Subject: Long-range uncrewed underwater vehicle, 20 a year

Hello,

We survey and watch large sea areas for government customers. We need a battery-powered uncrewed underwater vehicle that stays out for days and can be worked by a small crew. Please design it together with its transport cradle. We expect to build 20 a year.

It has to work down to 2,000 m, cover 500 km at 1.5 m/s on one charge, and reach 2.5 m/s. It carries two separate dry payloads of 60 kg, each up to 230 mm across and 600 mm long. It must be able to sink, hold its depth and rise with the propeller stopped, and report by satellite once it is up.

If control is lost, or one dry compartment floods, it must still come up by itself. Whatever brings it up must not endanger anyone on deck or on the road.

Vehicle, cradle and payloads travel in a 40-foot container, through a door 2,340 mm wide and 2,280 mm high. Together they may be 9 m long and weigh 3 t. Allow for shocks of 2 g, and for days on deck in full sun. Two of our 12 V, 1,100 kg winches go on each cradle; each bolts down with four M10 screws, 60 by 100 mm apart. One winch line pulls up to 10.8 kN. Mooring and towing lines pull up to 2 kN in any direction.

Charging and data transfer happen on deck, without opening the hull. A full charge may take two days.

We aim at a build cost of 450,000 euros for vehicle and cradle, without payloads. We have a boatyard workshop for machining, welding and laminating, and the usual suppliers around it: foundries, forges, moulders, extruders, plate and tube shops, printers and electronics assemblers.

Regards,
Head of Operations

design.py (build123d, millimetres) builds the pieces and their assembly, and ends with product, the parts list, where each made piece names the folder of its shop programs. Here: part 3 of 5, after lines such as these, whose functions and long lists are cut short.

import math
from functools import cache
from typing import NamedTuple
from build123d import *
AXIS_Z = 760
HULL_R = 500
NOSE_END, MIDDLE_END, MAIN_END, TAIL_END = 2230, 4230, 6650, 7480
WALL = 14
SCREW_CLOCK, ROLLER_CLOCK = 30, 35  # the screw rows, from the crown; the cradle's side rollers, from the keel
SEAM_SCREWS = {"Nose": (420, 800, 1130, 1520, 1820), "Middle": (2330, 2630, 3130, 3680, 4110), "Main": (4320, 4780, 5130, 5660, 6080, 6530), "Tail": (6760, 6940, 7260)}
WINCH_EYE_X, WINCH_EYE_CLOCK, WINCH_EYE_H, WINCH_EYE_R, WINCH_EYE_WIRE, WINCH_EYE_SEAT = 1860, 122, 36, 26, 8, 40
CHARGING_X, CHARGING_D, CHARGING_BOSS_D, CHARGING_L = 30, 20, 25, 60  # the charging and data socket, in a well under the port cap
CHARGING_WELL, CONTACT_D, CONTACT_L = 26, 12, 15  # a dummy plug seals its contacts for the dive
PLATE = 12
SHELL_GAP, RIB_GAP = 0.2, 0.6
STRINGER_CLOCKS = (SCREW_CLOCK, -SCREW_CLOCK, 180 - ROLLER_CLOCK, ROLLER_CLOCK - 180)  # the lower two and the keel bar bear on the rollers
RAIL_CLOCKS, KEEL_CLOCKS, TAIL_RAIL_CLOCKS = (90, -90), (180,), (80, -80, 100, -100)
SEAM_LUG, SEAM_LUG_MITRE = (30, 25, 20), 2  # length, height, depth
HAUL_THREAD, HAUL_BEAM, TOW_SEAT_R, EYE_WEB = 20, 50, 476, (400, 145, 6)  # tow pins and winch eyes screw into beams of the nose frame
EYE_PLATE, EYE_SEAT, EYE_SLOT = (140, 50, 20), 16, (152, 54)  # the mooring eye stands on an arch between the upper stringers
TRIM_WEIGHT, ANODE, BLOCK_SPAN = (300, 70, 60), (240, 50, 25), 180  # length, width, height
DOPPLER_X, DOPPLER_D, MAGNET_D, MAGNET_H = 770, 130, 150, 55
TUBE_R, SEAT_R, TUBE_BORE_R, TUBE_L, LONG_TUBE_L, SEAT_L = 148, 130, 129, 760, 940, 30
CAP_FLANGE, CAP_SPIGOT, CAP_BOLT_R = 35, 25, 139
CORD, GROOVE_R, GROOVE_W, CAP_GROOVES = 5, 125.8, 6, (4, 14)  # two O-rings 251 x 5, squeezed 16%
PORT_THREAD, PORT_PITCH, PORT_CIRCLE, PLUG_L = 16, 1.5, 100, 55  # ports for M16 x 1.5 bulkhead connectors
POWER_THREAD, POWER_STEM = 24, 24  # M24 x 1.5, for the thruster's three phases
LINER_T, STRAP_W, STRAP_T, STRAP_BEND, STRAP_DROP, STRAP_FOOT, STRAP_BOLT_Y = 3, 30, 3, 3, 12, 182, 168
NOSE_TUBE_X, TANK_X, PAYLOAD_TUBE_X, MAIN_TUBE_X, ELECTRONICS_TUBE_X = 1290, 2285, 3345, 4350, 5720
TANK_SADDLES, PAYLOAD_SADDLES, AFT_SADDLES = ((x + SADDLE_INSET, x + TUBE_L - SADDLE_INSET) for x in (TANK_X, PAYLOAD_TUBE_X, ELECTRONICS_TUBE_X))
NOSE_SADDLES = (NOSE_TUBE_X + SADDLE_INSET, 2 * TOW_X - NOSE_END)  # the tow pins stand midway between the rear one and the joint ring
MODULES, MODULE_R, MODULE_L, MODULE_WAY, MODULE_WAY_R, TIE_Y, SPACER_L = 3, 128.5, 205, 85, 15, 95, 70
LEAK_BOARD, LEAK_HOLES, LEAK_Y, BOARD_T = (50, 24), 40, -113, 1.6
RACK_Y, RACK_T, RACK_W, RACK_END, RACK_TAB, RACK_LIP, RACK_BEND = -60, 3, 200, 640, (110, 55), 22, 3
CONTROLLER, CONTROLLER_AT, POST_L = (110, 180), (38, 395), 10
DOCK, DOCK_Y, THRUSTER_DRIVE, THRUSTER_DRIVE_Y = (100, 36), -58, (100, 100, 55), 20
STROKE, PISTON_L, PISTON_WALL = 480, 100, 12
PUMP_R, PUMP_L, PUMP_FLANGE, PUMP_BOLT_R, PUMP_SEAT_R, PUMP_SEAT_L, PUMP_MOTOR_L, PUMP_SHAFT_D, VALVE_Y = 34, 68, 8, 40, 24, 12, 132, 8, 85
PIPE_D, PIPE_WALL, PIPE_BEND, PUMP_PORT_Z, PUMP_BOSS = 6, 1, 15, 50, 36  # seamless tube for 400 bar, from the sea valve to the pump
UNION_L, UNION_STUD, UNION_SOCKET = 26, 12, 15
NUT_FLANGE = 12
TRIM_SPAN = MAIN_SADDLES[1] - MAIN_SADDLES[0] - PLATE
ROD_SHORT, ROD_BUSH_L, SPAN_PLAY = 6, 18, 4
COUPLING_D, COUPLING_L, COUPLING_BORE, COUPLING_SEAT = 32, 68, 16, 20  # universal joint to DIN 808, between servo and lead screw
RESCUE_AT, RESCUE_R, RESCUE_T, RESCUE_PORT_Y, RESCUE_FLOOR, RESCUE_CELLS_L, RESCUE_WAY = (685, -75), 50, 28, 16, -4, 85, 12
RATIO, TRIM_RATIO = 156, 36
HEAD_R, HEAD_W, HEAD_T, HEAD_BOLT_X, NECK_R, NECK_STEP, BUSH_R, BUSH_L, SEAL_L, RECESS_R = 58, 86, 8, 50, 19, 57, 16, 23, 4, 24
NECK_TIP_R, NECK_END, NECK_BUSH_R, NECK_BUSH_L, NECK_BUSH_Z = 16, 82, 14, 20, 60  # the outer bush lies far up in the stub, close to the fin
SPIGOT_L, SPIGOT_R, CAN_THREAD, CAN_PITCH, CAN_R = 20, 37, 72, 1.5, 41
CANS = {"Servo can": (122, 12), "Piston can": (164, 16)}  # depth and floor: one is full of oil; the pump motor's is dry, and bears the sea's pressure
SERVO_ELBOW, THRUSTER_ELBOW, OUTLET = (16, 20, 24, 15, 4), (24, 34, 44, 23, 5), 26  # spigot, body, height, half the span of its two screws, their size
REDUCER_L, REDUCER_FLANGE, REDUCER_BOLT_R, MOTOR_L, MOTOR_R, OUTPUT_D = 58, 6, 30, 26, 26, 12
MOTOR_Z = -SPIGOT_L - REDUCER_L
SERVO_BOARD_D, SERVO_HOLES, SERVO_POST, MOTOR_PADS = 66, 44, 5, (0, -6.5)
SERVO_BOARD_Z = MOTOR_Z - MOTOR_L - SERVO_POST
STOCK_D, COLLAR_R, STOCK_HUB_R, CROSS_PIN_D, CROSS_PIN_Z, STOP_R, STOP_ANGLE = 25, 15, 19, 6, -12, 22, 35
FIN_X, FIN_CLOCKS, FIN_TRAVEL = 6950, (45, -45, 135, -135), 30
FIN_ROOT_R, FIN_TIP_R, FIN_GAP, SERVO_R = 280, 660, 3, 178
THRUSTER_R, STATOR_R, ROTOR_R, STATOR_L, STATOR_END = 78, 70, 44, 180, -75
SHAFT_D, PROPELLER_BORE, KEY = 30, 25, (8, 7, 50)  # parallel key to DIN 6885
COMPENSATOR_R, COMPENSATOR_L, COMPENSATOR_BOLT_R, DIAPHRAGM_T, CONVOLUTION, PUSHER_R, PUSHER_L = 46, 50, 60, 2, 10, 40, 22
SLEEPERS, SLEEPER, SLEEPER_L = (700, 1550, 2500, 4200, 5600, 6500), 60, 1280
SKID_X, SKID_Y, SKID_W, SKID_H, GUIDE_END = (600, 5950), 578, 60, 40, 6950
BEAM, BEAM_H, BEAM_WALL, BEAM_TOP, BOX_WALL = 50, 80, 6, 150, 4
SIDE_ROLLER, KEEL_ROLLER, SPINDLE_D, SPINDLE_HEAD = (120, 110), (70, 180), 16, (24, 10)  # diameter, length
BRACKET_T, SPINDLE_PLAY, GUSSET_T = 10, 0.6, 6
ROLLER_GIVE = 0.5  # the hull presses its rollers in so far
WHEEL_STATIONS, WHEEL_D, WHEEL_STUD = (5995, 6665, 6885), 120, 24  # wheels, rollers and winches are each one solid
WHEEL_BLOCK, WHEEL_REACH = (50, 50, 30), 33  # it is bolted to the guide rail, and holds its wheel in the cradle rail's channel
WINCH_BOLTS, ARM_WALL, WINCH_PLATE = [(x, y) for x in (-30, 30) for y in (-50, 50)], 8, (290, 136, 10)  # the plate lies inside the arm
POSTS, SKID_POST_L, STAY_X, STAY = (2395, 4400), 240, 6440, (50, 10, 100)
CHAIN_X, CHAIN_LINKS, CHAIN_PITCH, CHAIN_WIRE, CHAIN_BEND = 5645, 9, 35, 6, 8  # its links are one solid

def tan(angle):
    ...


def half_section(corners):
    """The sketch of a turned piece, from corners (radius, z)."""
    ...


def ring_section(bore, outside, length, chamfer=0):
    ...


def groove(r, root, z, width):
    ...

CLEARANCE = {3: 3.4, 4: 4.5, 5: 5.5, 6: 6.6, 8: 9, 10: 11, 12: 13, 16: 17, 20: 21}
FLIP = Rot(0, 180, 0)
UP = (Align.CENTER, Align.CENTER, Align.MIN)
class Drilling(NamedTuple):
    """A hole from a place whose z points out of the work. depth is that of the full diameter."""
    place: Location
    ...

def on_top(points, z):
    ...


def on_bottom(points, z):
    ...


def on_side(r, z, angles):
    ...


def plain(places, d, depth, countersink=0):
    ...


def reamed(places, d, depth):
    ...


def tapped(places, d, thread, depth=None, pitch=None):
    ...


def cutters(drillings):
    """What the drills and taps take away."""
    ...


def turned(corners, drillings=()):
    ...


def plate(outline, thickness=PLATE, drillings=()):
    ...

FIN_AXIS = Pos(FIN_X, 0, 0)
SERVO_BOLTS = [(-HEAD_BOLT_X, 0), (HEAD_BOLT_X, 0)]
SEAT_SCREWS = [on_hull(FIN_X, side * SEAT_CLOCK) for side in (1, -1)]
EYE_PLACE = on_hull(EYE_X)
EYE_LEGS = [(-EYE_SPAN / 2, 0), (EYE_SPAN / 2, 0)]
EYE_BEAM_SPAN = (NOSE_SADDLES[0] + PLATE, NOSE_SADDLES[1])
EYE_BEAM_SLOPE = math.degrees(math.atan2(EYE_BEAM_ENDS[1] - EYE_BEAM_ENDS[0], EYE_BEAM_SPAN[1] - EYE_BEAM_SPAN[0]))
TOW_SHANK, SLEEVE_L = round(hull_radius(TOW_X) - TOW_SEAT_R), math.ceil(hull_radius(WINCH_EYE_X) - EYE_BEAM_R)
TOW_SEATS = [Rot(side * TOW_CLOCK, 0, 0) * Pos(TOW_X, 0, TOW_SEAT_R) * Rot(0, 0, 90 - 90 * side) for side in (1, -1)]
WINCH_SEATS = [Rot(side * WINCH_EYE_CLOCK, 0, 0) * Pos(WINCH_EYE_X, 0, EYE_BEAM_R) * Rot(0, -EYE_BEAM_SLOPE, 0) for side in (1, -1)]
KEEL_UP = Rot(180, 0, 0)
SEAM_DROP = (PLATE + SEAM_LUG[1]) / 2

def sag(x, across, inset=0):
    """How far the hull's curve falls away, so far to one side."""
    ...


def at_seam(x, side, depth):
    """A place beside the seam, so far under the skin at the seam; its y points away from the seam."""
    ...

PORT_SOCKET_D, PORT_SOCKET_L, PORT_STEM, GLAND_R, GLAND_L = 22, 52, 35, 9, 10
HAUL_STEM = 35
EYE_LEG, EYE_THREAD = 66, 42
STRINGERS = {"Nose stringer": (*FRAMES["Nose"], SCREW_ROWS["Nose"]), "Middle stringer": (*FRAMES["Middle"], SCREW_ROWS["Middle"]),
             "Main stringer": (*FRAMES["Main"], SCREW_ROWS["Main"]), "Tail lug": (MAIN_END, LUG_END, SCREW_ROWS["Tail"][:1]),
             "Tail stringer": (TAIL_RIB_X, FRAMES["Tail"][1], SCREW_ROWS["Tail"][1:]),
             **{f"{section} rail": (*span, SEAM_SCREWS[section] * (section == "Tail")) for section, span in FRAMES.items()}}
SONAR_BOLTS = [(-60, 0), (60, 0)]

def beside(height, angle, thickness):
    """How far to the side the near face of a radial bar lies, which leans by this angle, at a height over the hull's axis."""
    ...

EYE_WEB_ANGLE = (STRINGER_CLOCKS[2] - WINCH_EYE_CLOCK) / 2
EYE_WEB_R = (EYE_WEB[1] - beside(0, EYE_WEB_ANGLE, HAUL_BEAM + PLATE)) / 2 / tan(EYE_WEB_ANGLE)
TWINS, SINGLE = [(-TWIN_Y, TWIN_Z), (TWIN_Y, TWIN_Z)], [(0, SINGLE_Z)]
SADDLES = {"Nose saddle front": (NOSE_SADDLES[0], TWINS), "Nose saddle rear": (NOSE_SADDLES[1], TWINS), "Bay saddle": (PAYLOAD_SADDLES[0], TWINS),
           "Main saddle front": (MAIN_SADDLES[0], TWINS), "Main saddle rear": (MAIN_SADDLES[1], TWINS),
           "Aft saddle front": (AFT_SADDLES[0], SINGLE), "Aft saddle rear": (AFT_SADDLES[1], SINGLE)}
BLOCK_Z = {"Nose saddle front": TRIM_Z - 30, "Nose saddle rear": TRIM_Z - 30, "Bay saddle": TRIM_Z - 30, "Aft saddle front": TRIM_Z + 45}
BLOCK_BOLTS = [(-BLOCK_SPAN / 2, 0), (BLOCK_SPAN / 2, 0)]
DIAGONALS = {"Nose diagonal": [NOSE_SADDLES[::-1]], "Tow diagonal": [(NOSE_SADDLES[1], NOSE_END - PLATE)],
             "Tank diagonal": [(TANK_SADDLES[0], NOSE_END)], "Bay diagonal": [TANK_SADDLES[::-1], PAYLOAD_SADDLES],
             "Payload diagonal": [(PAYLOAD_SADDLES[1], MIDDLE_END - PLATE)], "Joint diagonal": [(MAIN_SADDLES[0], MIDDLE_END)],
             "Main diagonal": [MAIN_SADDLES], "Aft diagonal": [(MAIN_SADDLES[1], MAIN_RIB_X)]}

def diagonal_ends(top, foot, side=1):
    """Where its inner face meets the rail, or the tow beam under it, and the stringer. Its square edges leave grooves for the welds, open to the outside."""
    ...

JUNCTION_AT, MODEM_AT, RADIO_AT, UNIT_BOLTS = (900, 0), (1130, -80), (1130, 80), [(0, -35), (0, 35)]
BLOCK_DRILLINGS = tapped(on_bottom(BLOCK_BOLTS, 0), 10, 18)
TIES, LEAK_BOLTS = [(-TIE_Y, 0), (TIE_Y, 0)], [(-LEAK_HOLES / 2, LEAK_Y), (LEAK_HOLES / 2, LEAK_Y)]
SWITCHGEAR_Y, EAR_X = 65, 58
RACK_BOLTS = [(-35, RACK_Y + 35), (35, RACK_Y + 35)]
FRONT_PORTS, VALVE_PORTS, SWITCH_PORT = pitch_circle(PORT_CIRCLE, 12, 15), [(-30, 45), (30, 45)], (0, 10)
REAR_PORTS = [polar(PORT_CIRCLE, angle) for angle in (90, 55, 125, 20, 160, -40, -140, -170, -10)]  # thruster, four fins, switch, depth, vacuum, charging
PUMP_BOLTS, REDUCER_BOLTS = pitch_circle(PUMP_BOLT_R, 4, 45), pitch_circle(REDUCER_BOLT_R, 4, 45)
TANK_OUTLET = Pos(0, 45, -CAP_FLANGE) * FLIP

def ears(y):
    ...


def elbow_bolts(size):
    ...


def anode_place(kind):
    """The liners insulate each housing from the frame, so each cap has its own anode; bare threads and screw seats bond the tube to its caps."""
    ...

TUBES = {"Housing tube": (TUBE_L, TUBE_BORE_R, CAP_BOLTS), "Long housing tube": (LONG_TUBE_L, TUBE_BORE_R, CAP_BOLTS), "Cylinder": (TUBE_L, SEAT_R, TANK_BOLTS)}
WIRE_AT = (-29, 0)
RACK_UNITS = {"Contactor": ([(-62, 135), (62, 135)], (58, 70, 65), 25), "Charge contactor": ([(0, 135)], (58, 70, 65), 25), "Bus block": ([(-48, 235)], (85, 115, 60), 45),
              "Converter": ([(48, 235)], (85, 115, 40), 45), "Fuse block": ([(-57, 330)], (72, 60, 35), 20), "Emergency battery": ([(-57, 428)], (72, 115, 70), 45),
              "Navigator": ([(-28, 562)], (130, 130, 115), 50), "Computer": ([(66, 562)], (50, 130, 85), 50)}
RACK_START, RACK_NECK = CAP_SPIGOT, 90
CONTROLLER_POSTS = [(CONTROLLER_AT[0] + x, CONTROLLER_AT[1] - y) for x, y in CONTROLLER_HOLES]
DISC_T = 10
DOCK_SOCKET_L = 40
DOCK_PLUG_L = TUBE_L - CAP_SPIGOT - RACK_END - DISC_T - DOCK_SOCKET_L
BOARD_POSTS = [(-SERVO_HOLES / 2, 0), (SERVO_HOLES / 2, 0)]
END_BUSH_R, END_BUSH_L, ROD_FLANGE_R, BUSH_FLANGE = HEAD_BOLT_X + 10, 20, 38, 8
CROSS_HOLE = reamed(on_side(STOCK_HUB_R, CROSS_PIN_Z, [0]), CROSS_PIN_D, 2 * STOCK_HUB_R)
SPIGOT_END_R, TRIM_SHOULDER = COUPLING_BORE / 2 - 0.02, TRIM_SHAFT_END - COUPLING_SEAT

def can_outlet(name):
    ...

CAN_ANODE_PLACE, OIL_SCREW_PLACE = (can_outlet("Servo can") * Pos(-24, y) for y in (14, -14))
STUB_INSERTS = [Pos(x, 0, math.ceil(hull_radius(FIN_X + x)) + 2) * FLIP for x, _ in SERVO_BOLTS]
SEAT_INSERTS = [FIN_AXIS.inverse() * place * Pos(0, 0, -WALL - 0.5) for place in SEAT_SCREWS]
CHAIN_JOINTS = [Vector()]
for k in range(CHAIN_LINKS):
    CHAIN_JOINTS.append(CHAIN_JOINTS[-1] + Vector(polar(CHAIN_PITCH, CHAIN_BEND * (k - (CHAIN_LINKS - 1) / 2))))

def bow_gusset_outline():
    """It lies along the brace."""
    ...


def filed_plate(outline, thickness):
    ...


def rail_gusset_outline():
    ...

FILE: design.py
def post_cap_outline():
    with BuildSketch() as cap:
        RectangleRounded(SLEEPER - BOX_WALL, SLEEPER - BOX_WALL, 2)
    return cap.face()


def make_rail_gusset():
    return plate(rail_gusset_outline(), GUSSET_T)


def make_post_cap():
    return plate(post_cap_outline(), BOX_WALL)


GUIDE_BOLT_Z = SLEEPER + SKID_H / 2
STAY_DRILLINGS = plain([Pos(0, STAY[1] / 2, GUIDE_BOLT_Z) * Rot(-90, 0, 0)], CLEARANCE[8], STAY[1])
WHEEL_BLOCK_DRILLINGS = (plain(on_top([(0, WHEEL_BLOCK[1] / 2 - WHEEL_REACH)], WHEEL_BLOCK[2]), SPINDLE_D, WHEEL_BLOCK[2])
                         + tapped([Pos(0, WHEEL_BLOCK[1] / 2, WHEEL_BLOCK[2] - SKID_H / 2) * Rot(-90, 0, 0)], 8, 22))


def make_bow_gusset():
    return filed_plate(bow_gusset_outline(), GUSSET_T)


def roller_place(clock, d):
    """In the cradle's cross-section; x lies along the spindle."""
    return Pos(0, AXIS_Z) * Rot(0, 0, clock) * Pos(0, ROLLER_GIVE - HULL_R - d / 2)


BRACKET_BEND, BRACKET_EAR = 20, 22


def bracket_line(kind):
    """The middle of the bent strip: from one ear, along the beam, to the other."""
    clock, (d, length) = (ROLLER_CLOCK, SIDE_ROLLER) if kind == "Side" else (0, KEEL_ROLLER)
    ear = lambda side, rise: tuple((roller_place(clock, d) * Pos(side * (length / 2 + 3 + BRACKET_T / 2), rise)).position)[:2]
    floor, inner, knee = BEAM_TOP + BRACKET_T / 2, ear(-1, BRACKET_EAR), ear(1, -70)
    foot = (inner[0] + (inner[1] - floor) * tan(clock), floor)
    return [inner, foot, (knee[0], floor), *([knee] if clock else []), ear(1, BRACKET_EAR)]


@cache
def make_bracket(kind):
    clock, (d, length) = (ROLLER_CLOCK, SIDE_ROLLER) if kind == "Side" else (0, KEEL_ROLLER)
    with BuildPart() as bracket:
        with BuildSketch():
            with BuildLine():
                FilletPolyline(*bracket_line(kind), radius=BRACKET_BEND + BRACKET_T / 2)
            trace(line_width=BRACKET_T)
        extrude(amount=BEAM / 2 - 2, both=True)
        with BuildSketch(Plane(roller_place(clock, d) * Rot(0, 90, 0))), Locations((0, BRACKET_EAR)):
            SlotCenterToCenter(2 * BRACKET_EAR - SPINDLE_PLAY, SPINDLE_D + SPINDLE_PLAY, rotation=90)
        extrude(amount=length, both=True, mode=Mode.SUBTRACT)
    return bracket.part


def bracket_web_outline():
    """It fills the side bracket under its roller, and takes the roller's thrust straight to the beam"""
    line, (d, length) = bracket_line("Side"), SIDE_ROLLER
    with BuildSketch() as web:
        with BuildLine():
            FilletPolyline(*line, radius=BRACKET_BEND + BRACKET_T / 2)
            Line(line[-1], line[0])
        make_face()
        offset(amount=-BRACKET_T / 2)
        with Locations(roller_place(ROLLER_CLOCK, d) * Pos(0, -d / 2 - 5)):
            Rectangle(2 * length, 2 * d, align=(Align.CENTER, Align.MIN), mode=Mode.SUBTRACT)
    return web.face()


def make_bracket_web():
    return plate(bracket_web_outline(), BRACKET_T)


# ================================================================ bought parts, to their sizes
SOCKET_HEADS = {3: (5.5, 2.5), 4: (7, 3), 5: (8.5, 4), 6: (10, 5), 8: (13, 6), 10: (16, 8)}  # head, key
NUTS = {"ISO7040 M8": (8, 13, 6.8, 9.2), "ISO7040 M10": (10, 16, 8.4, 11.4), "ISO7040 M12": (12, 18, 10.8, 14.4),
        "ISO7040 M20": (20, 30, 18, 24)}
LARGE_WASHER = (6.4, 18, 1.6)


def make_screw(standard, d, length):
    tip = [(0, -length), (d / 2, -length, min(0.12 * d, 0.6))]
    head, key = SOCKET_HEADS[d]
    sunk = standard == "ISO10642"
    with BuildPart() as screw:
        revolve(half_section(tip + ([(d / 2, -0.62 * d), (1.12 * d, 0), (0, 0)] if sunk else [(d / 2, 0), (head / 2, 0), (head / 2, d, d / 10), (0, d)])), Axis.Z)
        with BuildSketch(Plane.XY.offset(0 if sunk else d)):
            RegularPolygon((key - sunk) / 2, 6, major_radius=False)
        extrude(amount=-0.5 * d, mode=Mode.SUBTRACT)
    return screw.part


def make_tapping_screw():
    return turned([(0, -13), (0.4, -13), (2.1, -9.6), (2.1, 0), (4, 0), (4, 2), (2.6, 3.5), (0, 3.5)])


def make_nut(name):
    d, flats, height, top = NUTS[name]
    with BuildPart() as nut:
        with BuildSketch():
            RegularPolygon(flats / 2, 6, major_radius=False)
        extrude(amount=height)
        Cylinder(flats / 2 - 0.6, top, align=UP)
        Cylinder(d / 2, 3 * height, mode=Mode.SUBTRACT)
    return nut.part


def make_round(bore, outside, length, z=0, chamfer=0):
    return turned([(r, z + h, *c) for r, h, *c in ring_section(bore, outside, length, chamfer)])


def make_o_ring(bore, cord):
    r, c = cord / 2, 0.29 * cord
    return turned([(bore / 2, -r, c), (bore / 2 + cord, -r, c), (bore / 2 + cord, r, c), (bore / 2, r, c)])


def make_bearing_ring(size, outer):
    """The outer ring has the balls and their cage, which run in the inner one's groove."""
    bore, outside, width = size
    inner, lip = bore / 2 + 0.16 * (outside - bore), outside / 2 - 0.16 * (outside - bore)
    race = lambda play: groove(inner + play, inner - 1 + play, width / 4 + play, width / 2 - 2 * play)
    if not outer:
        return turned([(bore / 2, 0), (inner, 0), *race(0), (inner, width), (bore / 2, width)])
    return turned([(inner + 0.02, 0.5), (lip, 0.5), (lip, 0), (outside / 2, 0, 0.3), (outside / 2, width, 0.3), (lip, width), (lip, width - 0.5),
                   (inner + 0.02, width - 0.5), *race(0.02)[::-1]])


def make_case(size, drillings=(), eared=False):
    """The case of a bought unit, standing on z = 0."""
    with BuildPart() as case:
        with BuildSketch():
            RectangleRounded(*size[:2], 6) if len(size) == 3 else Circle(size[0] / 2)
        extrude(amount=size[-1])
        if eared:
            with BuildSketch():
                SlotCenterToCenter(2 * EAR_X, 22)
                with Locations(ears(0)):
                    Circle(CLEARANCE[6] / 2, mode=Mode.SUBTRACT)
            extrude(amount=4)
        if drillings:
            add(cutters(drillings), mode=Mode.SUBTRACT)
    return case.part


def stem(d, length, bore=0):
    return [(bore / 2, -length), (d / 2, -length, 0.6), (d / 2, 0)]


CONNECTOR = [*stem(PORT_THREAD, 18), (14, 0), (14, 10, 1), (11, 10), (11, 14), (13, 14), (13, 38, 1), (10, 38), (9, PLUG_L), (0, PLUG_L)]
POWER_CONNECTOR = [*stem(POWER_THREAD, POWER_STEM), (19, 0), (19, 12, 1), (16, 12), (16, 16), (18, 16), (18, 42, 1), (14, 42), (12, PLUG_L), (0, PLUG_L)]
VACUUM_PLUG = [*stem(PORT_THREAD, 14), (13, 0), (13, 8, 2), (0, 8)]
DEPTH_SENSOR = [*stem(PORT_THREAD, 18), (14, 0), (14, 40, 2), (2, 40), (2, 30), (0, 30)]
VALVE = [*stem(PORT_THREAD, 18, 6), (24, 0), (24, 70, 2), (15, 70), (15, 100, 2), (0, 100), (0, -2), (3, -2)]
RELIEF_VALVE = [*stem(PORT_THREAD, 14), (13, 0), (13, 30, 2), (0, 30)]
PRESSURE_SWITCH = [*stem(PORT_THREAD, 18), (13, 0), (13, 36, 2), (2, 36), (2, 28), (0, 28)]
CHARGING_SOCKET = [(0, -CHARGING_L), (CHARGING_D / 2, -CHARGING_L, 1), (CHARGING_D / 2, 0, 1), (CONTACT_D / 2, 0), (CONTACT_D / 2, -CONTACT_L), (0, -CONTACT_L)]

DUMMY_PLUG = [*stem(CONTACT_D + 0.04, CONTACT_L - 1), (CHARGING_D / 2 - 0.5, 0), (CHARGING_D / 2 - 0.5, 8, 1), (3, 8), (3, 18), (5, 18), (5, CHARGING_WELL - 2, 1), (0, CHARGING_WELL - 2)]
SWITCH_STEM, SWITCH_L = PORT_SOCKET_L - PORT_STEM - 1, 26
ARMING_SWITCH = [*stem(16, SWITCH_STEM), (11, 0), (11, SWITCH_L, 1), (0, SWITCH_L)]
OIL_SCREW = [*stem(6, 8), (6, 0), (6, 5, 0.6), (0, 5)]
ELBOW_FLANGE = 4


def make_elbow(size):
    """Its spigot is pushed in, so that no lead is twisted; two screws hold its flange."""
    spigot, body, height, span, screw = size
    bore = spigot / 2 - 4
    with BuildPart() as elbow:
        revolve(half_section([*stem(spigot - 0.1, 10, 2 * bore), (body / 2, 0), (body / 2, height, 1), (0, height), (0, -2), (bore, -2)]), Axis.Z)
        with BuildSketch():
            SlotOverall(2 * span + 3 * screw, body + 2, rotation=90)
            with Locations(elbow_bolts(size)):
                Circle(CLEARANCE[screw] / 2, mode=Mode.SUBTRACT)
        extrude(amount=ELBOW_FLANGE)
        with Locations(on_side(0, height - body / 2 - 1, [0])):
            Cylinder(body / 2 - 3, OUTLET, align=UP)
    return elbow.part


def make_union():
    """Body, ferrule and nut are one solid"""
    bore, seat = PIPE_D / 2 - PIPE_WALL, UNION_L - UNION_SOCKET
    with BuildPart() as union:
        for z, flats, height in ((0, 22, 8), (UNION_L - 13, 14, 13)):
            with BuildSketch(Plane.XY.offset(z)):
                RegularPolygon(flats / 2, 6, major_radius=False)
            extrude(amount=height)
        revolve(half_section([*stem(PORT_THREAD, UNION_STUD), (6, 0), (6, UNION_L), (0, UNION_L)]), Axis.Z)
        Cylinder(bore, 2 * UNION_L, mode=Mode.SUBTRACT)
        with Locations((0, 0, seat)):
            Cylinder(PIPE_D / 2, UNION_SOCKET, align=UP, mode=Mode.SUBTRACT)
    return union.part


def make_button_anode(size):
    d, height, stud, length = size
    return turned([*stem(stud, length), (d / 2, 0), (d / 2, height, 2), (0, height)])


def make_eye_bolt():
    with BuildPart() as bolt:
        revolve(half_section([*stem(HAUL_THREAD, HAUL_STEM + SLEEVE_L), (WINCH_EYE_SEAT / 2, 0), (WINCH_EYE_SEAT / 2, 12, 2), (0, 12)]), Axis.Z)
        with Locations(Pos(0, 0, WINCH_EYE_H) * Rot(90, 0, 0)):
            Torus(WINCH_EYE_R, WINCH_EYE_WIRE)
    return bolt.part


MOTOR_BOLTS = [(0, -22), (0, 22)]
REDUCER_DRILLINGS = tapped(on_bottom(MOTOR_BOLTS, MOTOR_Z), 3, 8)
MOTOR_DRILLINGS = tapped(on_bottom(BOARD_POSTS, SERVO_BOARD_Z), 3, 8)
OUTPUT_FLAT, PUMP_FLAT = 5, 3


def make_reducer_case():
    face, back = -SPIGOT_L, -SPIGOT_L - REDUCER_FLANGE
    return turned([(18, MOTOR_Z), (MOTOR_R, MOTOR_Z), (MOTOR_R, back), (34, back), (34, face), (RECESS_R - 0.02, face), (RECESS_R - 0.02, face + 2),
                   (OUTPUT_D / 2 + 0.03, face + 2), (OUTPUT_D / 2 + 0.03, back), (18, back)],
                  REDUCER_DRILLINGS + plain(on_top(REDUCER_BOLTS + [WIRE_AT], face), CLEARANCE[4], REDUCER_FLANGE))


def make_reducer_output():
    back = -SPIGOT_L - REDUCER_FLANGE
    with BuildPart() as output:
        revolve(half_section([(6.05, MOTOR_Z + 1), (17.95, MOTOR_Z + 1), (17.95, back - 0.05), (OUTPUT_D / 2 - 0.01, back - 0.05), (OUTPUT_D / 2 - 0.01, 5, 0.5),
                              (0, 5), (0, MOTOR_Z + 12.05), (6.05, MOTOR_Z + 12.05)]), Axis.Z)
        with Locations((0, OUTPUT_FLAT, -17)):
            Box(OUTPUT_D, OUTPUT_D, 30, align=(Align.CENTER, Align.MIN, Align.MIN), mode=Mode.SUBTRACT)
        add(cutters(plain([CROSS_HOLE[0].place], CROSS_PIN_D + 0.1, 2 * STOCK_HUB_R)), mode=Mode.SUBTRACT)
    return output.part


def make_motor_stator():
    back = MOTOR_Z - MOTOR_L
    with BuildPart() as stator:
        revolve(half_section([(0, back), (MOTOR_R, back), (MOTOR_R, MOTOR_Z), (2.53, MOTOR_Z), (2.53, MOTOR_Z - 3), (17.3, MOTOR_Z - 3), (17.3, back + 3), (0, back + 3)]), Axis.Z)
        with Locations(on_top(BOARD_POSTS, SERVO_BOARD_Z)):
            Cylinder(3, SERVO_POST, align=UP)
        add(cutters(MOTOR_DRILLINGS + plain(on_top(MOTOR_BOLTS, MOTOR_Z), CLEARANCE[3], MOTOR_L)), mode=Mode.SUBTRACT)
    return stator.part


MOTOR_ROTOR = [(0, MOTOR_Z - MOTOR_L + 3.05), (17, MOTOR_Z - MOTOR_L + 3.05), (17, MOTOR_Z - 3.05), (2.5, MOTOR_Z - 3.05), (2.5, MOTOR_Z + 12), (0, MOTOR_Z + 12)]
READ_HEAD = Pos(-20.6, 0, -6.5), (5, 8, 6.5)


def make_read_head():
    with BuildPart() as head:
        Box(*READ_HEAD[1], align=UP)
    return head.part


PUMP_MOTOR_END = -SPIGOT_L - PUMP_MOTOR_L


def make_pump_stator():
    face, back, shaft = -SPIGOT_L, -SPIGOT_L - REDUCER_FLANGE, PUMP_SHAFT_D / 2 + 0.03
    return turned([(0, PUMP_MOTOR_END), (MOTOR_R, PUMP_MOTOR_END, 1), (MOTOR_R, back), (34, back), (34, face), (RECESS_R - 0.05, face), (RECESS_R - 0.05, face + 2),
                   (shaft, face + 2), (shaft, back), (14.3, back), (14.3, PUMP_MOTOR_END + 30), (0, PUMP_MOTOR_END + 30)],
                  plain(on_top(REDUCER_BOLTS, face), CLEARANCE[4], REDUCER_FLANGE))


def make_pump_rotor():
    front, back = -SPIGOT_L - REDUCER_FLANGE - 0.05, PUMP_MOTOR_END + 30.05
    with BuildPart() as rotor:
        revolve(half_section([(0, back), (14, back), (14, front), (PUMP_SHAFT_D / 2, front), (PUMP_SHAFT_D / 2, 4, 0.5), (0, 4)]), Axis.Z)
        with Locations((0, PUMP_FLAT, 4 - SPIGOT_L)):
            Box(PUMP_SHAFT_D, PUMP_SHAFT_D, 30, align=(Align.CENTER, Align.MIN, Align.MIN), mode=Mode.SUBTRACT)
    return rotor.part


PUMP_PORT, TANK_PORT = on_side(PUMP_BOSS, PUMP_PORT_Z, [-90])[0], on_side(PUMP_R, PUMP_PORT_Z, [90])[0]
PUMP_DRILLINGS = [Drilling(PUMP_PORT, PORT_THREAD, UNION_STUD + 1, UNION_STUD + 1, PORT_PITCH)]


def make_pump_case():
    """z = 0 on its flange. Its spigot seals the tank from the motor's can; one port takes the pipe, and the other is open to the tank."""
    seat, flange = PUMP_SEAT_R - 0.05, PUMP_BOLT_R + 7
    with BuildPart() as case:
        revolve(half_section([(6.03, -PUMP_SEAT_L), (seat, -PUMP_SEAT_L, 0.5), (seat, 0), (flange, 0), (flange, PUMP_FLANGE), (PUMP_R, PUMP_FLANGE), (PUMP_R, PUMP_L, 2),
                              (0, PUMP_L), (0, PUMP_L - 13), (20, PUMP_L - 13), (20, 5), (6.03, 5)]), Axis.Z)
        with BuildSketch(Plane(PUMP_PORT)):
            Circle(13)
        extrude(amount=-8)
        add(cutters(plain(on_bottom(PUMP_BOLTS, 0), CLEARANCE[5], PUMP_FLANGE) + PUMP_DRILLINGS + plain([TANK_PORT], PIPE_D, PUMP_R / 2)), mode=Mode.SUBTRACT)
    return case.part


RESCUE_BOARD_Z = -SPIGOT_L - RESCUE_CELLS_L - SERVO_POST
RESCUE_BATTERY_DRILLINGS = tapped(on_bottom(BOARD_POSTS, RESCUE_BOARD_Z), 3, 8)


def make_rescue_battery():
    face, back, end, way = -SPIGOT_L, -SPIGOT_L - REDUCER_FLANGE, -SPIGOT_L - RESCUE_CELLS_L, RESCUE_WAY / 2
    with BuildPart() as battery:
        revolve(half_section([(way, end), (MOTOR_R, end), (MOTOR_R, back), (34, back), (34, face), (RECESS_R - 0.1, face), (RECESS_R - 0.1, face + 2), (way, face + 2)]), Axis.Z)
        with Locations(on_top(BOARD_POSTS, RESCUE_BOARD_Z)):
            Cylinder(3, SERVO_POST, align=UP)
        add(cutters(RESCUE_BATTERY_DRILLINGS + plain(on_top(REDUCER_BOLTS, face), CLEARANCE[4], REDUCER_FLANGE)), mode=Mode.SUBTRACT)
    return battery.part


def make_pump_shaft():
    start = 5 - SPIGOT_L - CAP_FLANGE - CAP_SPIGOT
    with BuildPart() as shaft:
        revolve(half_section([(0, start), (10, start, 0.5), (10, start + 30), (6, start + 30), (6, 5.05), (19.95, 5.05), (19.95, PUMP_L - 13.05), (0, PUMP_L - 13.05)]), Axis.Z)
        with BuildSketch(Plane.XY.offset(start)):
            Circle(PUMP_SHAFT_D / 2 + 0.01)
            with Locations((0, PUMP_FLAT + 0.02)):
                Rectangle(PUMP_SHAFT_D, PUMP_SHAFT_D, align=(Align.CENTER, Align.MIN), mode=Mode.SUBTRACT)
        extrude(amount=21, mode=Mode.SUBTRACT)
    return shaft.part


def make_flanged_nut(bore, flange, body, length, bolts):
    r = bore / 2 + 0.03
    return turned([(r, 0), (flange / 2, 0), (flange / 2, NUT_FLANGE), (body / 2, NUT_FLANGE), (body / 2, NUT_FLANGE + length, 1), (r, NUT_FLANGE + length)],
                  plain(on_bottom(bolts, 0), CLEARANCE[6], NUT_FLANGE))


TRIM_SERVO_Z = TRIM_SPAN + PLATE + HEAD_T
LEAD_SCREW_END = TRIM_SERVO_Z - TRIM_SHOULDER - COUPLING_L
COUPLING_PINS = [on_side(COUPLING_D / 2, z, [90])[0] for z in (COUPLING_SEAT / 2, COUPLING_L - COUPLING_SEAT / 2)]


def make_lead_screw():
    r, shoulder = SPIGOT_END_R, END_BUSH_L + SPAN_PLAY
    return turned([(0, SPAN_PLAY), (r, SPAN_PLAY, 0.5), (r, shoulder), (12, shoulder), (12, LEAD_SCREW_END), (r, LEAD_SCREW_END), (r, LEAD_SCREW_END + COUPLING_SEAT, 0.5),
                   (0, LEAD_SCREW_END + COUPLING_SEAT)], reamed(on_side(r, LEAD_SCREW_END + COUPLING_SEAT / 2, [90]), 5, COUPLING_BORE))


def make_coupling():
    """Its two forks, cross and boot are one solid"""
    r, bore, seat = COUPLING_D / 2, COUPLING_BORE / 2, COUPLING_SEAT + 1
    half = [(0, seat), (bore, seat), (bore, 0, 0.5), (r, 0, 1), (r, COUPLING_SEAT), (r - 2, COUPLING_SEAT + 4)]
    return turned(half + [(u, COUPLING_L - z, *c) for u, z, *c in half[::-1]], reamed(COUPLING_PINS, 5, COUPLING_D))


WINDING = 13
STATOR = [(ROTOR_R + 1, 0), (50, 0), (50, -WINDING, 3), (66, -WINDING, 3), (66, 0), (STATOR_R - 0.04, 0), (STATOR_R - 0.04, STATOR_L), (66, STATOR_L),
          (66, STATOR_L + WINDING, 3), (50, STATOR_L + WINDING, 3), (50, STATOR_L), (ROTOR_R + 1, STATOR_L)]
DIAPHRAGM = [(0, -DIAPHRAGM_T), (PUSHER_R, -DIAPHRAGM_T, 1.5), (PUSHER_R, -CONVOLUTION, 2), (COMPENSATOR_R, -CONVOLUTION, 2), (COMPENSATOR_R, -DIAPHRAGM_T),
             (COMPENSATOR_R + 6, -DIAPHRAGM_T), (COMPENSATOR_R + 6, 0), (COMPENSATOR_R - 1, 0), (COMPENSATOR_R - 1, 1 - CONVOLUTION, 1.4),
             (PUSHER_R + 1, 1 - CONVOLUTION, 1.4), (PUSHER_R + 1, 0, 2), (0, 0)]


def make_key():
    with BuildPart() as key:
        with BuildSketch():
            SlotOverall(KEY[2] - 0.1, KEY[0])
        extrude(amount=KEY[1])
    return key.part


def make_roller(d, length):
    end, r = length / 2 + BRACKET_T + 3.5, SPINDLE_D / 2
    with BuildPart() as roller:
        revolve(half_section([(0, -end), (r, -end), (r, -length / 2), (d / 2, -length / 2, 6), (d / 2, length / 2, 6), (r, length / 2), (r, end), (0, end)]), Axis.Z)
        for z in (end, -end - SPINDLE_HEAD[1]):
            with BuildSketch(Plane.XY.offset(z)):
                RegularPolygon(SPINDLE_HEAD[0] / 2, 6, major_radius=False)
            extrude(amount=SPINDLE_HEAD[1])
    return roller.part


def make_chain():
    length, width = CHAIN_PITCH + 2 * CHAIN_WIRE - 1, CLEARANCE[8] + 2 * CHAIN_WIRE
    with BuildPart() as chain:
        for k, (a, b) in enumerate(zip(CHAIN_JOINTS, CHAIN_JOINTS[1:])):
            with BuildSketch(Plane(Plane((a + b) / 2, x_dir=b - a, z_dir=(0, 0, 1)).location * Rot(90 * (k % 2), 0, 0))):
                SlotOverall(length, width)
                SlotOverall(length - 2 * CHAIN_WIRE, CLEARANCE[8], mode=Mode.SUBTRACT)
            extrude(amount=CHAIN_WIRE / 2, both=True)
    return chain.part


GUIDE_WHEEL = [(0, -WHEEL_STUD), (SPINDLE_D / 2 - 0.1, -WHEEL_STUD, 1), (SPINDLE_D / 2 - 0.1, 0), (14, 0), (14, 2), (WHEEL_D / 2, 2, 4), (WHEEL_D / 2, 34, 4), (0, 34)]
WINCH_DRILLINGS = tapped(on_bottom(WINCH_BOLTS, 0), 10, 24)


def make_winch():
    with BuildPart() as winch:
        revolve(half_section([(0, -100), (48, -100, 8), (48, -50), (34, -50), (34, 50), (48, 50), (48, 240, 8), (0, 240)]).moved(Pos(0, 0, 56) * Rot(90, 0, 0)), Axis((0, 0, 56), (0, 1, 0)))
        Box(90, 140, 32, align=UP)
        with Locations((0, -170, 95)):
            Box(70, 90, 35, align=UP)
        add(cutters(WINCH_DRILLINGS), mode=Mode.SUBTRACT)
    return winch.part


UNIT_DRILLINGS = tapped(on_bottom(UNIT_BOLTS, 0), 8, 16)
# size and tapped holes of the bought units
CASES = {"Sonar": ((160, 70, 85), tapped(on_bottom(SONAR_BOLTS, 0), 8, 16)), "Doppler log": ((DOPPLER_D, 185), UNIT_DRILLINGS),
         "Release magnet": ((MAGNET_D, MAGNET_H), UNIT_DRILLINGS + tapped(on_top([(0, 0)], MAGNET_H), 10, 18)),
         "Junction box": ((150, 130, 70), UNIT_DRILLINGS), "Acoustic modem": ((100, 190), UNIT_DRILLINGS), "Radio": ((90, 150), UNIT_DRILLINGS),
         "Battery module": ((2 * MODULE_R, MODULE_L), plain(on_bottom(TIES, 0), CLEARANCE[10], MODULE_L) + plain(on_bottom([(0, MODULE_WAY)], 0), 2 * MODULE_WAY_R, MODULE_L)),
         "Switchgear": ((100, 60, 50), [], True), "Thruster drive": (THRUSTER_DRIVE, [], True), "Level sensor": ((60, 40, 25), [], True),
         "Dock socket": ((*DOCK, DOCK_SOCKET_L), [], True), "Dock plug": ((*DOCK, DOCK_PLUG_L), [], True),
         "Anode": (ANODE, BLOCK_DRILLINGS),
         **{name: (size, tapped(on_bottom([(0, -span), (0, span)], 0), 5, 10)) for name, (_, size, span) in RACK_UNITS.items()}}


# ================================================================ where each copy stands, and the order in which it goes in
PLACES, BODIES = {}, {"hull": []}
JOINS, JOINTS, STOPS, COUPLES, DRIVES, CABLES = [], [], [], [], [], []
HULL = Pos(0, 0, AXIS_Z)
ALONG = Location(Plane.YZ)  # z aft, y up
UPWARD, DOWNWARD, FORWARD, AFT = (0, 0, 1), (0, 0, -1), (-1, 0, 0), (1, 0, 0)


def point(place, x=0, y=0, z=0):
    return [round(v, 3) for v in (place * Pos(x, y, z)).position]


def direction(place, way=UPWARD):
    return [round(v, 5) + 0.0 for v in (place * Pos(*way)).position - place.position]


def stand(piece, place, body=None):
    PLACES.setdefault(piece, []).append(place)
    copy = f"{piece}-{len(PLACES[piece])}"
    if body:
        BODIES.setdefault(body, []).append(copy)
    return copy


def fit(steps, piece, places, way=UPWARD, travel=60, body=None):
    """Copies of a piece, each brought in from `way` in its own axes. Gives their names."""
    single = isinstance(places, Location)
    names, last = [], None
    for place in [places] if single else places:
        names.append(stand(piece, place, body))
        if direction(place, way) != last:
            steps.append({"put": [], "from": (last := direction(place, way)), "travel": travel})
        steps[-1]["put"].append(names[-1])
    return names[0] if single else names


def fit_unit(steps, parts, place, way=UPWARD, travel=60):
    """The parts of one bought unit, each with its body."""
    names = [stand(piece, place, body) for piece, body in parts.items()]
    steps.append({"put": names, "from": direction(place, way), "travel": travel})
    return names


def fit_group(steps, name, inner, *moves):
    """What was built aside; the moves lead from its place outward."""
    moves = [Vector(move) for move in moves]
    way = {"path": [list(move) for move in moves]} if len(moves) > 1 else {"from": list(moves[0].normalized()), "travel": moves[0].length}
    steps += [{"group": name, "steps": inner}, {"put": [f"@{name}"], **way}]


def toward(place, distance):
    return direction(place, (0, 0, distance))


def screws(steps, d, length, frame, places, body=None, kind="Screw"):
    """Every screw without a lock nut goes in with medium threadlocker."""
    return fit(steps, f"{kind} M{d}x{length}", [frame * place for place in places], travel=length + 5, body=body)


def screws_on_plastic(steps, length, frame, places):
    fit(steps, "Large washer", [frame * place for place in places], travel=10)
    screws(steps, 6, length, frame, [place * Pos(0, 0, LARGE_WASHER[2]) for place in places])


def join(kind, first, *others):
    JOINS.extend([first, other, kind] for other in others)


def joint(name, kind, place, **more):
    JOINTS.append({"name": name, "type": kind, "on": "hull", "moves": name, "at": point(place), "axis": direction(place), **more})


def station(x):
    return HULL * Pos(x, 0, 0) * ALONG


# ---------------------------------------------------------------- frames
def weld_frame(ribs, bars):
    """ribs: (piece, station); bars: (piece, clocks). The ribs stand in a jig; the bars drop into their notches and are TIG welded.
    Gives the steps, the ribs' names, and the bars' names by their clocks."""
    steps, by_clock = [], {}
    names = [stand(piece, station(x)) for piece, x in ribs]
    steps.append({"put": names})
    for piece, clocks in bars:
        start, end, _ = STRINGERS[piece]
        for clock in clocks:
            by_clock[clock] = fit(steps, piece, HULL * Rot(clock, 0, 0) * Pos(0, PLATE / 2, 0) * Rot(90, 0, 0), way=(0, 1, 0), travel=HULL_R)
            join("weld", by_clock[clock], *(name for name, (rib, x) in zip(names, ribs) if start <= x < end and (rib not in SADDLES or abs(clock) >= 90)))
    return steps, names, by_clock


def weld_diagonals(steps, ribs, side, *bars):
    """ribs: their names by their stations; bars: the two that this side's diagonals join. Each goes in from outside."""
    for piece, spans in DIAGONALS.items():
        for top, foot in (span for span in spans if set(span) <= set(ribs)):
            upper, lower = diagonal_ends(top, foot, side)
            along = Vector(upper.X - lower.X, 0, 0)
            face = Plane((upper + lower) / 2, along, along.cross(upper - lower))
            way, lift = (UPWARD, 0) if face.z_dir.Z < 0 else (DOWNWARD, -PLATE)
            join("weld", fit(steps, piece, HULL * Location(face) * Pos(0, 0, lift), way, 120), *bars, ribs[top], ribs[foot])


def weld_section(section, ribs):
    """The frame of a hull section, with lugs under its rails. The one that lies on the rollers has a third rail as its keel."""
    steps, names, bars = weld_frame(ribs, [(f"{section} rail", RAIL_CLOCKS + KEEL_CLOCKS * (section == "Middle")), (f"{section} stringer", STRINGER_CLOCKS)])
    for side in (1, -1):
        depth = lambda x: WALL + RIB_GAP / 2 + sag(x, SEAM_DROP + SEAM_LUG[1] / 2, WALL) - SEAM_LUG[1] / 2 * tan(SEAM_LUG_MITRE)
        join("weld", bars[-90 * side], *fit(steps, "Seam lug", [HULL * KEEL_UP * at_seam(x, side, depth(x)) for x in SEAM_SCREWS[section]]))
        if section != "Nose":
            weld_diagonals(steps, {x: name for name, (_, x) in zip(names, ribs)}, side, bars[90 * side], bars[side * STRINGER_CLOCKS[2]])
    return steps, names, bars


def weld_haul_beams(steps, bars, ring, front, rear):
    """ring, front and rear: the nose's joint ring and its two saddles."""
    for side, tow, winch in zip((1, -1), TOW_SEATS, WINCH_SEATS):
        tow_beam = fit(steps, "Tow beam", HULL * tow, (0, -1, 1), 100)
        join("weld", tow_beam, bars[90 * side], ring, rear)
        for ribs, upper in ((dict(zip(NOSE_SADDLES, (front, rear))), bars[90 * side]), ({NOSE_SADDLES[1]: rear, NOSE_END - PLATE: ring}, tow_beam)):
            weld_diagonals(steps, ribs, side, upper, bars[side * STRINGER_CLOCKS[2]])
        beam = fit(steps, "Eye beam", HULL * winch, (tan(EYE_BEAM_SLOPE), 0, 1), 100)
        join("weld", beam, front, rear)
        across = side * beside(0, EYE_WEB_ANGLE, HAUL_BEAM - PLATE) / 2
        web = HULL * Rot(side * (WINCH_EYE_CLOCK + EYE_WEB_ANGLE), 0, 0) * Pos(sum(EYE_BEAM_SPAN) / 2, across, EYE_WEB_R)
        join("weld", fit(steps, "Eye web", web), beam, bars[side * STRINGER_CLOCKS[2]])


def fit_mooring_eye(steps, bars):
    frame, eye = HULL * EYE_PLACE, []
    seat = frame * Pos(0, 0, -EYE_SEAT)
    arch = fit(steps, "Eye arch", frame * Pos(-EYE_PLATE[2] / 2, 0, 0) * ALONG, (0, 1, 0), 120)
    join("weld", arch, bars[SCREW_CLOCK], bars[-SCREW_CLOCK], fit(steps, "Eye plate", seat * Pos(0, 0, -EYE_PLATE[2])))
    join("weld", fit(eye, "Eye", frame), *fit(eye, "Eye foot", [seat * place for place in on_top(EYE_LEGS, 0)], DOWNWARD))
    fit_group(steps, "eye", eye, toward(frame, EYE_LEG))
    fit(steps, "Lock nut M20", [seat * place for place in on_bottom(EYE_LEGS, -EYE_PLATE[2])], travel=30)


def saddles(*names):
    return [(name, SADDLES[name][0]) for name in names]


def fit_blocks(steps, piece, saddle, stations):
    frames = [station(x + PLATE) * Pos(0, BLOCK_Z[saddle]) for x in stations]
    fit(steps, piece, frames)
    for frame in frames:
        screws(steps, 10, 25, frame, on_bottom(BLOCK_BOLTS, -PLATE))


def bolt_sections(steps, x, holes):
    for hole in holes:
        screws(steps, 10, 40, station(x - PLATE), on_bottom([hole], 0))
        fit(steps, "Lock nut M10", station(x + PLATE) * Pos(*hole), travel=20)


# ---------------------------------------------------------------- servos
def fit_reducer(steps, frame, name, body):
    kind, ratio = ("Trim reducer", TRIM_RATIO) if name == "trim" else ("Reducer", RATIO)
    case, output, sun = fit_unit(steps, {f"{kind} case": None, f"{kind} output": body, f"{kind} sun": f"{name} rotor"}, frame, DOWNWARD, 30)
    joint(f"{name} rotor", "hinge", frame * Pos(0, 0, MOTOR_Z))
    COUPLES.append({"follows": f"{name} rotor", "drive": body, "ratio": ratio, "between": [sun, output], "unit": True})
    return sun


def fit_can(steps, can, frame, head, *pigtail):
    """The can is screwed on round the pigtail, which hangs out of its floor and ends in a slim keyed plug."""
    depth, floor = CANS[can]
    join("press", head, fit(steps, "Can O-ring", frame * Pos(0, 0, -3.8), DOWNWARD, depth + 10))
    fit(steps, can, frame, DOWNWARD, depth + 10)
    wire(6, frame, (0, 0, 2 - depth - floor), *pigtail)


def fit_elbow(steps, piece, place, size=SERVO_ELBOW):
    """The lead is plugged into the elbow outside; then the elbow is pushed home and bolted."""
    fit(steps, piece, place, travel=12)
    screws(steps, size[4], 2 * size[4] + 2, place, on_top(elbow_bolts(size), ELBOW_FLANGE))


def fill_servo(steps, can):
    fit_elbow(steps, "Servo elbow", can * can_outlet("Servo can"))
    fit(steps, "Oil screw", can * OIL_SCREW_PLACE, travel=10)
    fit(steps, "Can anode", can * CAN_ANODE_PLACE, travel=8)


def wet_servo(frame, name, body, shaft, pin, can):
    """An oil-filled servo with its output shaft in two bushes. Its leads run in a soft hose full of the same oil, which keeps the seals free of pressure."""
    steps, inner = [], []
    head = fit(steps, "Servo head", frame)
    join("press", head, fit(steps, "Neck bush", frame * Pos(0, 0, NECK_BUSH_Z), DOWNWARD, 110))
    for k in (1, 0):
        join("press", head, fit(steps, "Shaft seal", frame * Pos(0, 0, BUSH_L + k * SEAL_L), DOWNWARD, 80))
    join("press", head, fit(steps, "Bush", frame, DOWNWARD, 80))
    join("glue", head, fit(steps, "Turn counter" if name == "trim" else "Encoder head", frame * READ_HEAD[0], DOWNWARD, 30))
    sun = fit_reducer(inner, frame, name, body)
    if name == "trim":  # the screw's thrust goes into the reducer's case, past its bearings
        fit(inner, "Thrust shim", frame * Pos(0, 0, 2 - SPIGOT_L))
    stock = fit(inner, shaft, frame, body=body)
    join("press", stock, fit(inner, pin[0], frame * on_side(pin[1], CROSS_PIN_Z, [0])[0], body=body))
    join("glue", stock, fit(inner, "Encoder ring", frame * Pos(0, 0, -7), travel=230, body=body))
    fit(inner, "Thrust washer", frame * Pos(0, 0, -2), travel=230)
    fit_group(steps, f"{name} gearing", inner, toward(frame, -240))
    screws(steps, 4, 14, frame, on_bottom(REDUCER_BOLTS, -SPIGOT_L - REDUCER_FLANGE))
    motor = fit_unit(steps, {"Servo stator": None, "Servo rotor": f"{name} rotor"}, frame, DOWNWARD, 20)
    join("press", motor[1], sun)  # a few microns tight, drawn at the shaft's size
    screws(steps, 3, 30, frame, on_bottom(MOTOR_BOLTS, MOTOR_Z - MOTOR_L))
    fit(steps, "Servo board", frame * Pos(0, 0, SERVO_BOARD_Z) * FLIP, travel=10)
    screws(steps, 3, 6, frame, on_bottom(BOARD_POSTS, SERVO_BOARD_Z - BOARD_T))
    fit_can(steps, "Servo can", can, head, (0, 0, SERVO_BOARD_Z - BOARD_T))
    wire(2, frame, (*MOTOR_PADS, SERVO_BOARD_Z), (*MOTOR_PADS, MOTOR_Z - MOTOR_L))
    wire(2, frame, point(READ_HEAD[0], x=-2, z=2.5), (WIRE_AT[0], 0, -4), (WIRE_AT[0], 0, SERVO_BOARD_Z))
    return steps, stock, motor


def fin_frame(clock):
    return HULL * Rot(clock, 0, 0) * FIN_AXIS


def fit_fin_servo(steps, number, clock):
    name, axis, stub, seat = f"fin {number}", fin_frame(clock), [], []
    frame = axis * Pos(0, 0, SERVO_R)
    join("press", fit(stub, "Fin stub", axis), *fit(stub, "Insert", [axis * place for place in STUB_INSERTS]))
    fit_group(steps, f"{name} stub", stub, toward(axis, 60))
    join("press", fit(seat, "Servo seat", axis), *fit(seat, "Insert", [axis * place for place in SEAT_INSERTS]))
    fit_group(steps, f"{name} seat", seat, toward(axis, -40), (-800, 0, 0))
    screws(steps, 6, 25, HULL * Rot(clock, 0, 0), [place * Pos(0, 0, -0.3) for place in SEAT_SCREWS], kind="Sunk screw")
    servo, stock, motor = wet_servo(frame, name, name, "Fin stock", ("Cross pin", STOP_R - 40), frame)
    fit_group(steps, f"{name} servo", servo, toward(axis, -500))
    for length, bolt in zip((65, 45), SERVO_BOLTS):
        screws(steps, 6, length, frame, on_bottom([bolt], 0))
    joint(name, "hinge", frame * Pos(0, 0, BUSH_L), range=[-FIN_TRAVEL, FIN_TRAVEL])
    DRIVES.append({"joint": name, "by": motor, "rated": 15, "peak": 35, "speed": 30})  # 0.128 N m x 156 x 0.75; 8.2 A at the peak
    return stock


# ---------------------------------------------------------------- housings
def sealed_cap(kind, frame):
    """Here and elsewhere an O-ring is only stretched into its groove; "press" is the nearest word for that"""
    steps = []
    cap = fit(steps, kind, frame)
    for z in CAP_GROOVES:
        join("press", cap, fit(steps, "Cap O-ring", frame * Pos(0, 0, z + GROOVE_W / 2), travel=30))
    fit(steps, "Cap anode", frame * anode_place(kind), travel=20)
    return steps


def fit_leak_board(steps, frame):
    """Its two pads lie at the very bottom of the bore."""
    fit(steps, "Leak board", frame * Pos(0, LEAK_Y, CAP_SPIGOT) * Rot(0, 0, 180))
    screws(steps, 3, 6, frame, on_top(LEAK_BOLTS, CAP_SPIGOT + BOARD_T))


def fit_on_ears(steps, piece, frame, y, z=CAP_SPIGOT, length=16):
    fit(steps, piece, frame * Pos(0, y, z))
    screws(steps, 6, length, frame, on_top(ears(y), z + 4))


def fit_in_ports(steps, piece, frame, ports):
    fit(steps, piece, [frame * place for place in on_bottom(ports, -CAP_FLANGE)], travel=30)

def close_housing(name, frame, tube, liners, near, far, piston=None):
    """A tube with its liners and two caps; near, far and piston are the steps that build those."""
    steps, (length, _, bolts) = [], TUBES[tube]
    shell = fit(steps, tube, frame)
    if piston:
        fit_group(steps, f"{name} crown", piston, toward(frame, -length / 2 - PISTON_L))
    for z in liners:
        join("glue", shell, fit(steps, "Liner", frame * Pos(0, 0, z - STRAP_W / 2), DOWNWARD if z < length / 2 else UPWARD, 250))
    for side, end, inner in (("near", frame, near), ("far", frame * Pos(0, 0, length) * FLIP, far)):
        fit_group(steps, f"{name} {side} cap", inner, toward(end, -length))
        screws(steps, 6, 50, end, on_bottom(bolts, -CAP_FLANGE))
    return steps


STRAP_LIFT, MOUTH = 200, 18 - CAP_FLANGE  # MOUTH: the inner end of a connector, where its potted leads come out


def strap_down(steps, name, housing, seat, stations, moves):
    fit_group(steps, name, housing, *moves)
    for x in stations:
        place = station(x + PLATE / 2) * Pos(*seat)
        steps.append({"put": [stand("Strap", place)], "path": [list(move) for move in moves]})
        join("clamp", steps[-1]["put"][0], f"Liner-{len(PLACES['Liner']) - (x == stations[0])}")
        fit(steps, "Screw M6x16", [place * Pos(side * STRAP_BOLT_Y, STRAP_T - STRAP_DROP, 0) * Rot(-90, 0, 0) for side in (1, -1)], travel=STRAP_LIFT)


def twin_moves(y, out=(0, 0, 700)):
    return (0, 0, 250), (0, -y, 0), out


def fit_canister(steps, name, start, stations, seat, tube="Housing tube"):
    """A battery or payload housing; its connector points aft. Gives the place where its cable starts."""
    length = TUBES[tube][0]
    frame = station(start + length) * Pos(*seat) * FLIP
    far_end = frame * Pos(0, 0, length) * FLIP
    near, far = sealed_cap("Service cap", frame), sealed_cap("Port cap", far_end)
    fit_leak_board(near, frame)
    fit_in_ports(near, "Connector", frame, [(0, 0)])
    fit_in_ports(far, "Vacuum plug", far_end, [(0, 0)])
    wire(2, frame, (0, -4, MOUTH), (0, -4, 42), (0, LEAK_Y, 42), (0, LEAK_Y, CAP_SPIGOT + BOARD_T))
    if "battery" in name:
        first = CAP_SPIGOT + SPACER_L
        last = first + MODULES * MODULE_L
        fit_on_ears(near, "Switchgear", frame, SWITCHGEAR_Y)
        fit(near, "Tie rod", [frame * place for place in on_top(TIES, last + 13)], travel=25)
        fit(near, "Spacer", [frame * place for place in on_top(TIES, CAP_SPIGOT)], travel=TUBE_L)
        for k in range(MODULES):
            fit(near, "Battery module", frame * Pos(0, 0, first + k * MODULE_L), travel=TUBE_L)
        fit(near, "Lock nut M10", [frame * place for place in on_top(TIES, last)], travel=20)
        wire(3, frame, (0, 4, MOUTH), (0, 4, 42), (0, SWITCHGEAR_Y - 30, 42))
        for side, finish in POLES:  # the modules' terminals lie in the wall of their cable way
            wire(5, frame, (2.6 * side, 0, MOUTH), (2.6 * side, 0, 58), (2.6 * side, SWITCHGEAR_Y - 30, 58), finish=finish)
            wire(8, frame, (5 * side, MODULE_WAY, CAP_SPIGOT + 50), (5 * side, MODULE_WAY, last - 50), ((MODULE_WAY_R - 3) * side, MODULE_WAY, last - 20), finish=finish)
    liners = [start + length - x - PLATE / 2 for x in stations]
    strap_down(steps, name, close_housing(name, frame, tube, liners, near, far), seat, stations, twin_moves(seat[0]))
    return frame * Pos(0, 0, -CAP_FLANGE - PLUG_L)


ELECTRONICS = station(ELECTRONICS_TUBE_X) * Pos(*SINGLE[0])
ELECTRONICS_REAR = ELECTRONICS * Pos(0, 0, TUBE_L) * FLIP


def fit_electronics(steps):
    frame, rear = ELECTRONICS, ELECTRONICS_REAR
    near, far = sealed_cap("Front cap", frame), sealed_cap("Rear cap", rear)
    on_rack = lambda x, z, height=0: Pos(x, RACK_Y + height, z) * Rot(-90, 0, 0)
    rack = fit(near, "Rack", frame)
    screws(near, 8, 16, frame, on_top(RACK_BOLTS, RACK_START + RACK_T))
    fit(near, "Rack disc", frame * Pos(0, 0, RACK_END))
    screws(near, 8, 25, frame, on_bottom(RACK_BOLTS, RACK_END - RACK_T))
    fit(near, "Lock nut M8", [frame * place for place in on_top(RACK_BOLTS, RACK_END + DISC_T)], travel=20)
    fit_on_ears(near, "Dock socket", frame, DOCK_Y, RACK_END + DISC_T, 12)
    join("press", rack, *fit(near, "Standoff", [frame * on_rack(x, z, -RACK_T) for x, z in CONTROLLER_POSTS], DOWNWARD))
    fit(near, "Controller board", frame * on_rack(*CONTROLLER_AT, POST_L - RACK_T))
    screws(near, 3, 6, frame, [on_rack(x, z, POST_L - RACK_T + BOARD_T) for x, z in CONTROLLER_POSTS])
    for piece, (spots, _, span) in RACK_UNITS.items():
        fit(near, piece, [frame * on_rack(x, z) for x, z in spots], travel=200)
        screws(near, 5, 12, frame, [on_rack(x, z + side * span, -RACK_T) * FLIP for x, z in spots for side in (1, -1)])
    fit_in_ports(near, "Connector", frame, FRONT_PORTS + VALVE_PORTS)
    fit_in_ports(near, "Pressure switch", frame, [SWITCH_PORT])
    fit_leak_board(far, rear)
    fit_on_ears(far, "Thruster drive", rear, THRUSTER_DRIVE_Y)
    fit_on_ears(far, "Dock plug", rear, DOCK_Y)
    for piece, ports in (("Power connector", REAR_PORTS[:1]), ("Connector", REAR_PORTS[1:6] + REAR_PORTS[8:]), ("Depth sensor", REAR_PORTS[6:7]), ("Vacuum plug", REAR_PORTS[7:8])):
        fit_in_ports(far, piece, rear, ports)
    wire_rack()
    wire_rear_cap()
    housing = close_housing("electronics", frame, "Housing tube", [x + PLATE / 2 - ELECTRONICS_TUBE_X for x in AFT_SADDLES], near, far)
    strap_down(steps, "electronics", housing, SINGLE[0], AFT_SADDLES, ((0, 0, 100), (1200, 0, 0)))


def buoyancy_frame(seat):
    return station(TANK_X + TUBE_L) * Pos(*seat) * FLIP


def piston_can(seat):
    """Its elbow points to the middle of the hull."""
    return buoyancy_frame(seat) * Pos(0, 0, -CAP_FLANGE) * Rot(0, 0, 180 * (seat[0] > 0))


def tank_end(seat):
    return buoyancy_frame(seat) * Pos(0, 0, TUBE_L) * FLIP


def tank_elbow(seat):
    return tank_end(seat) * TANK_OUTLET * Rot(0, 0, 180 * (seat[0] < 0))
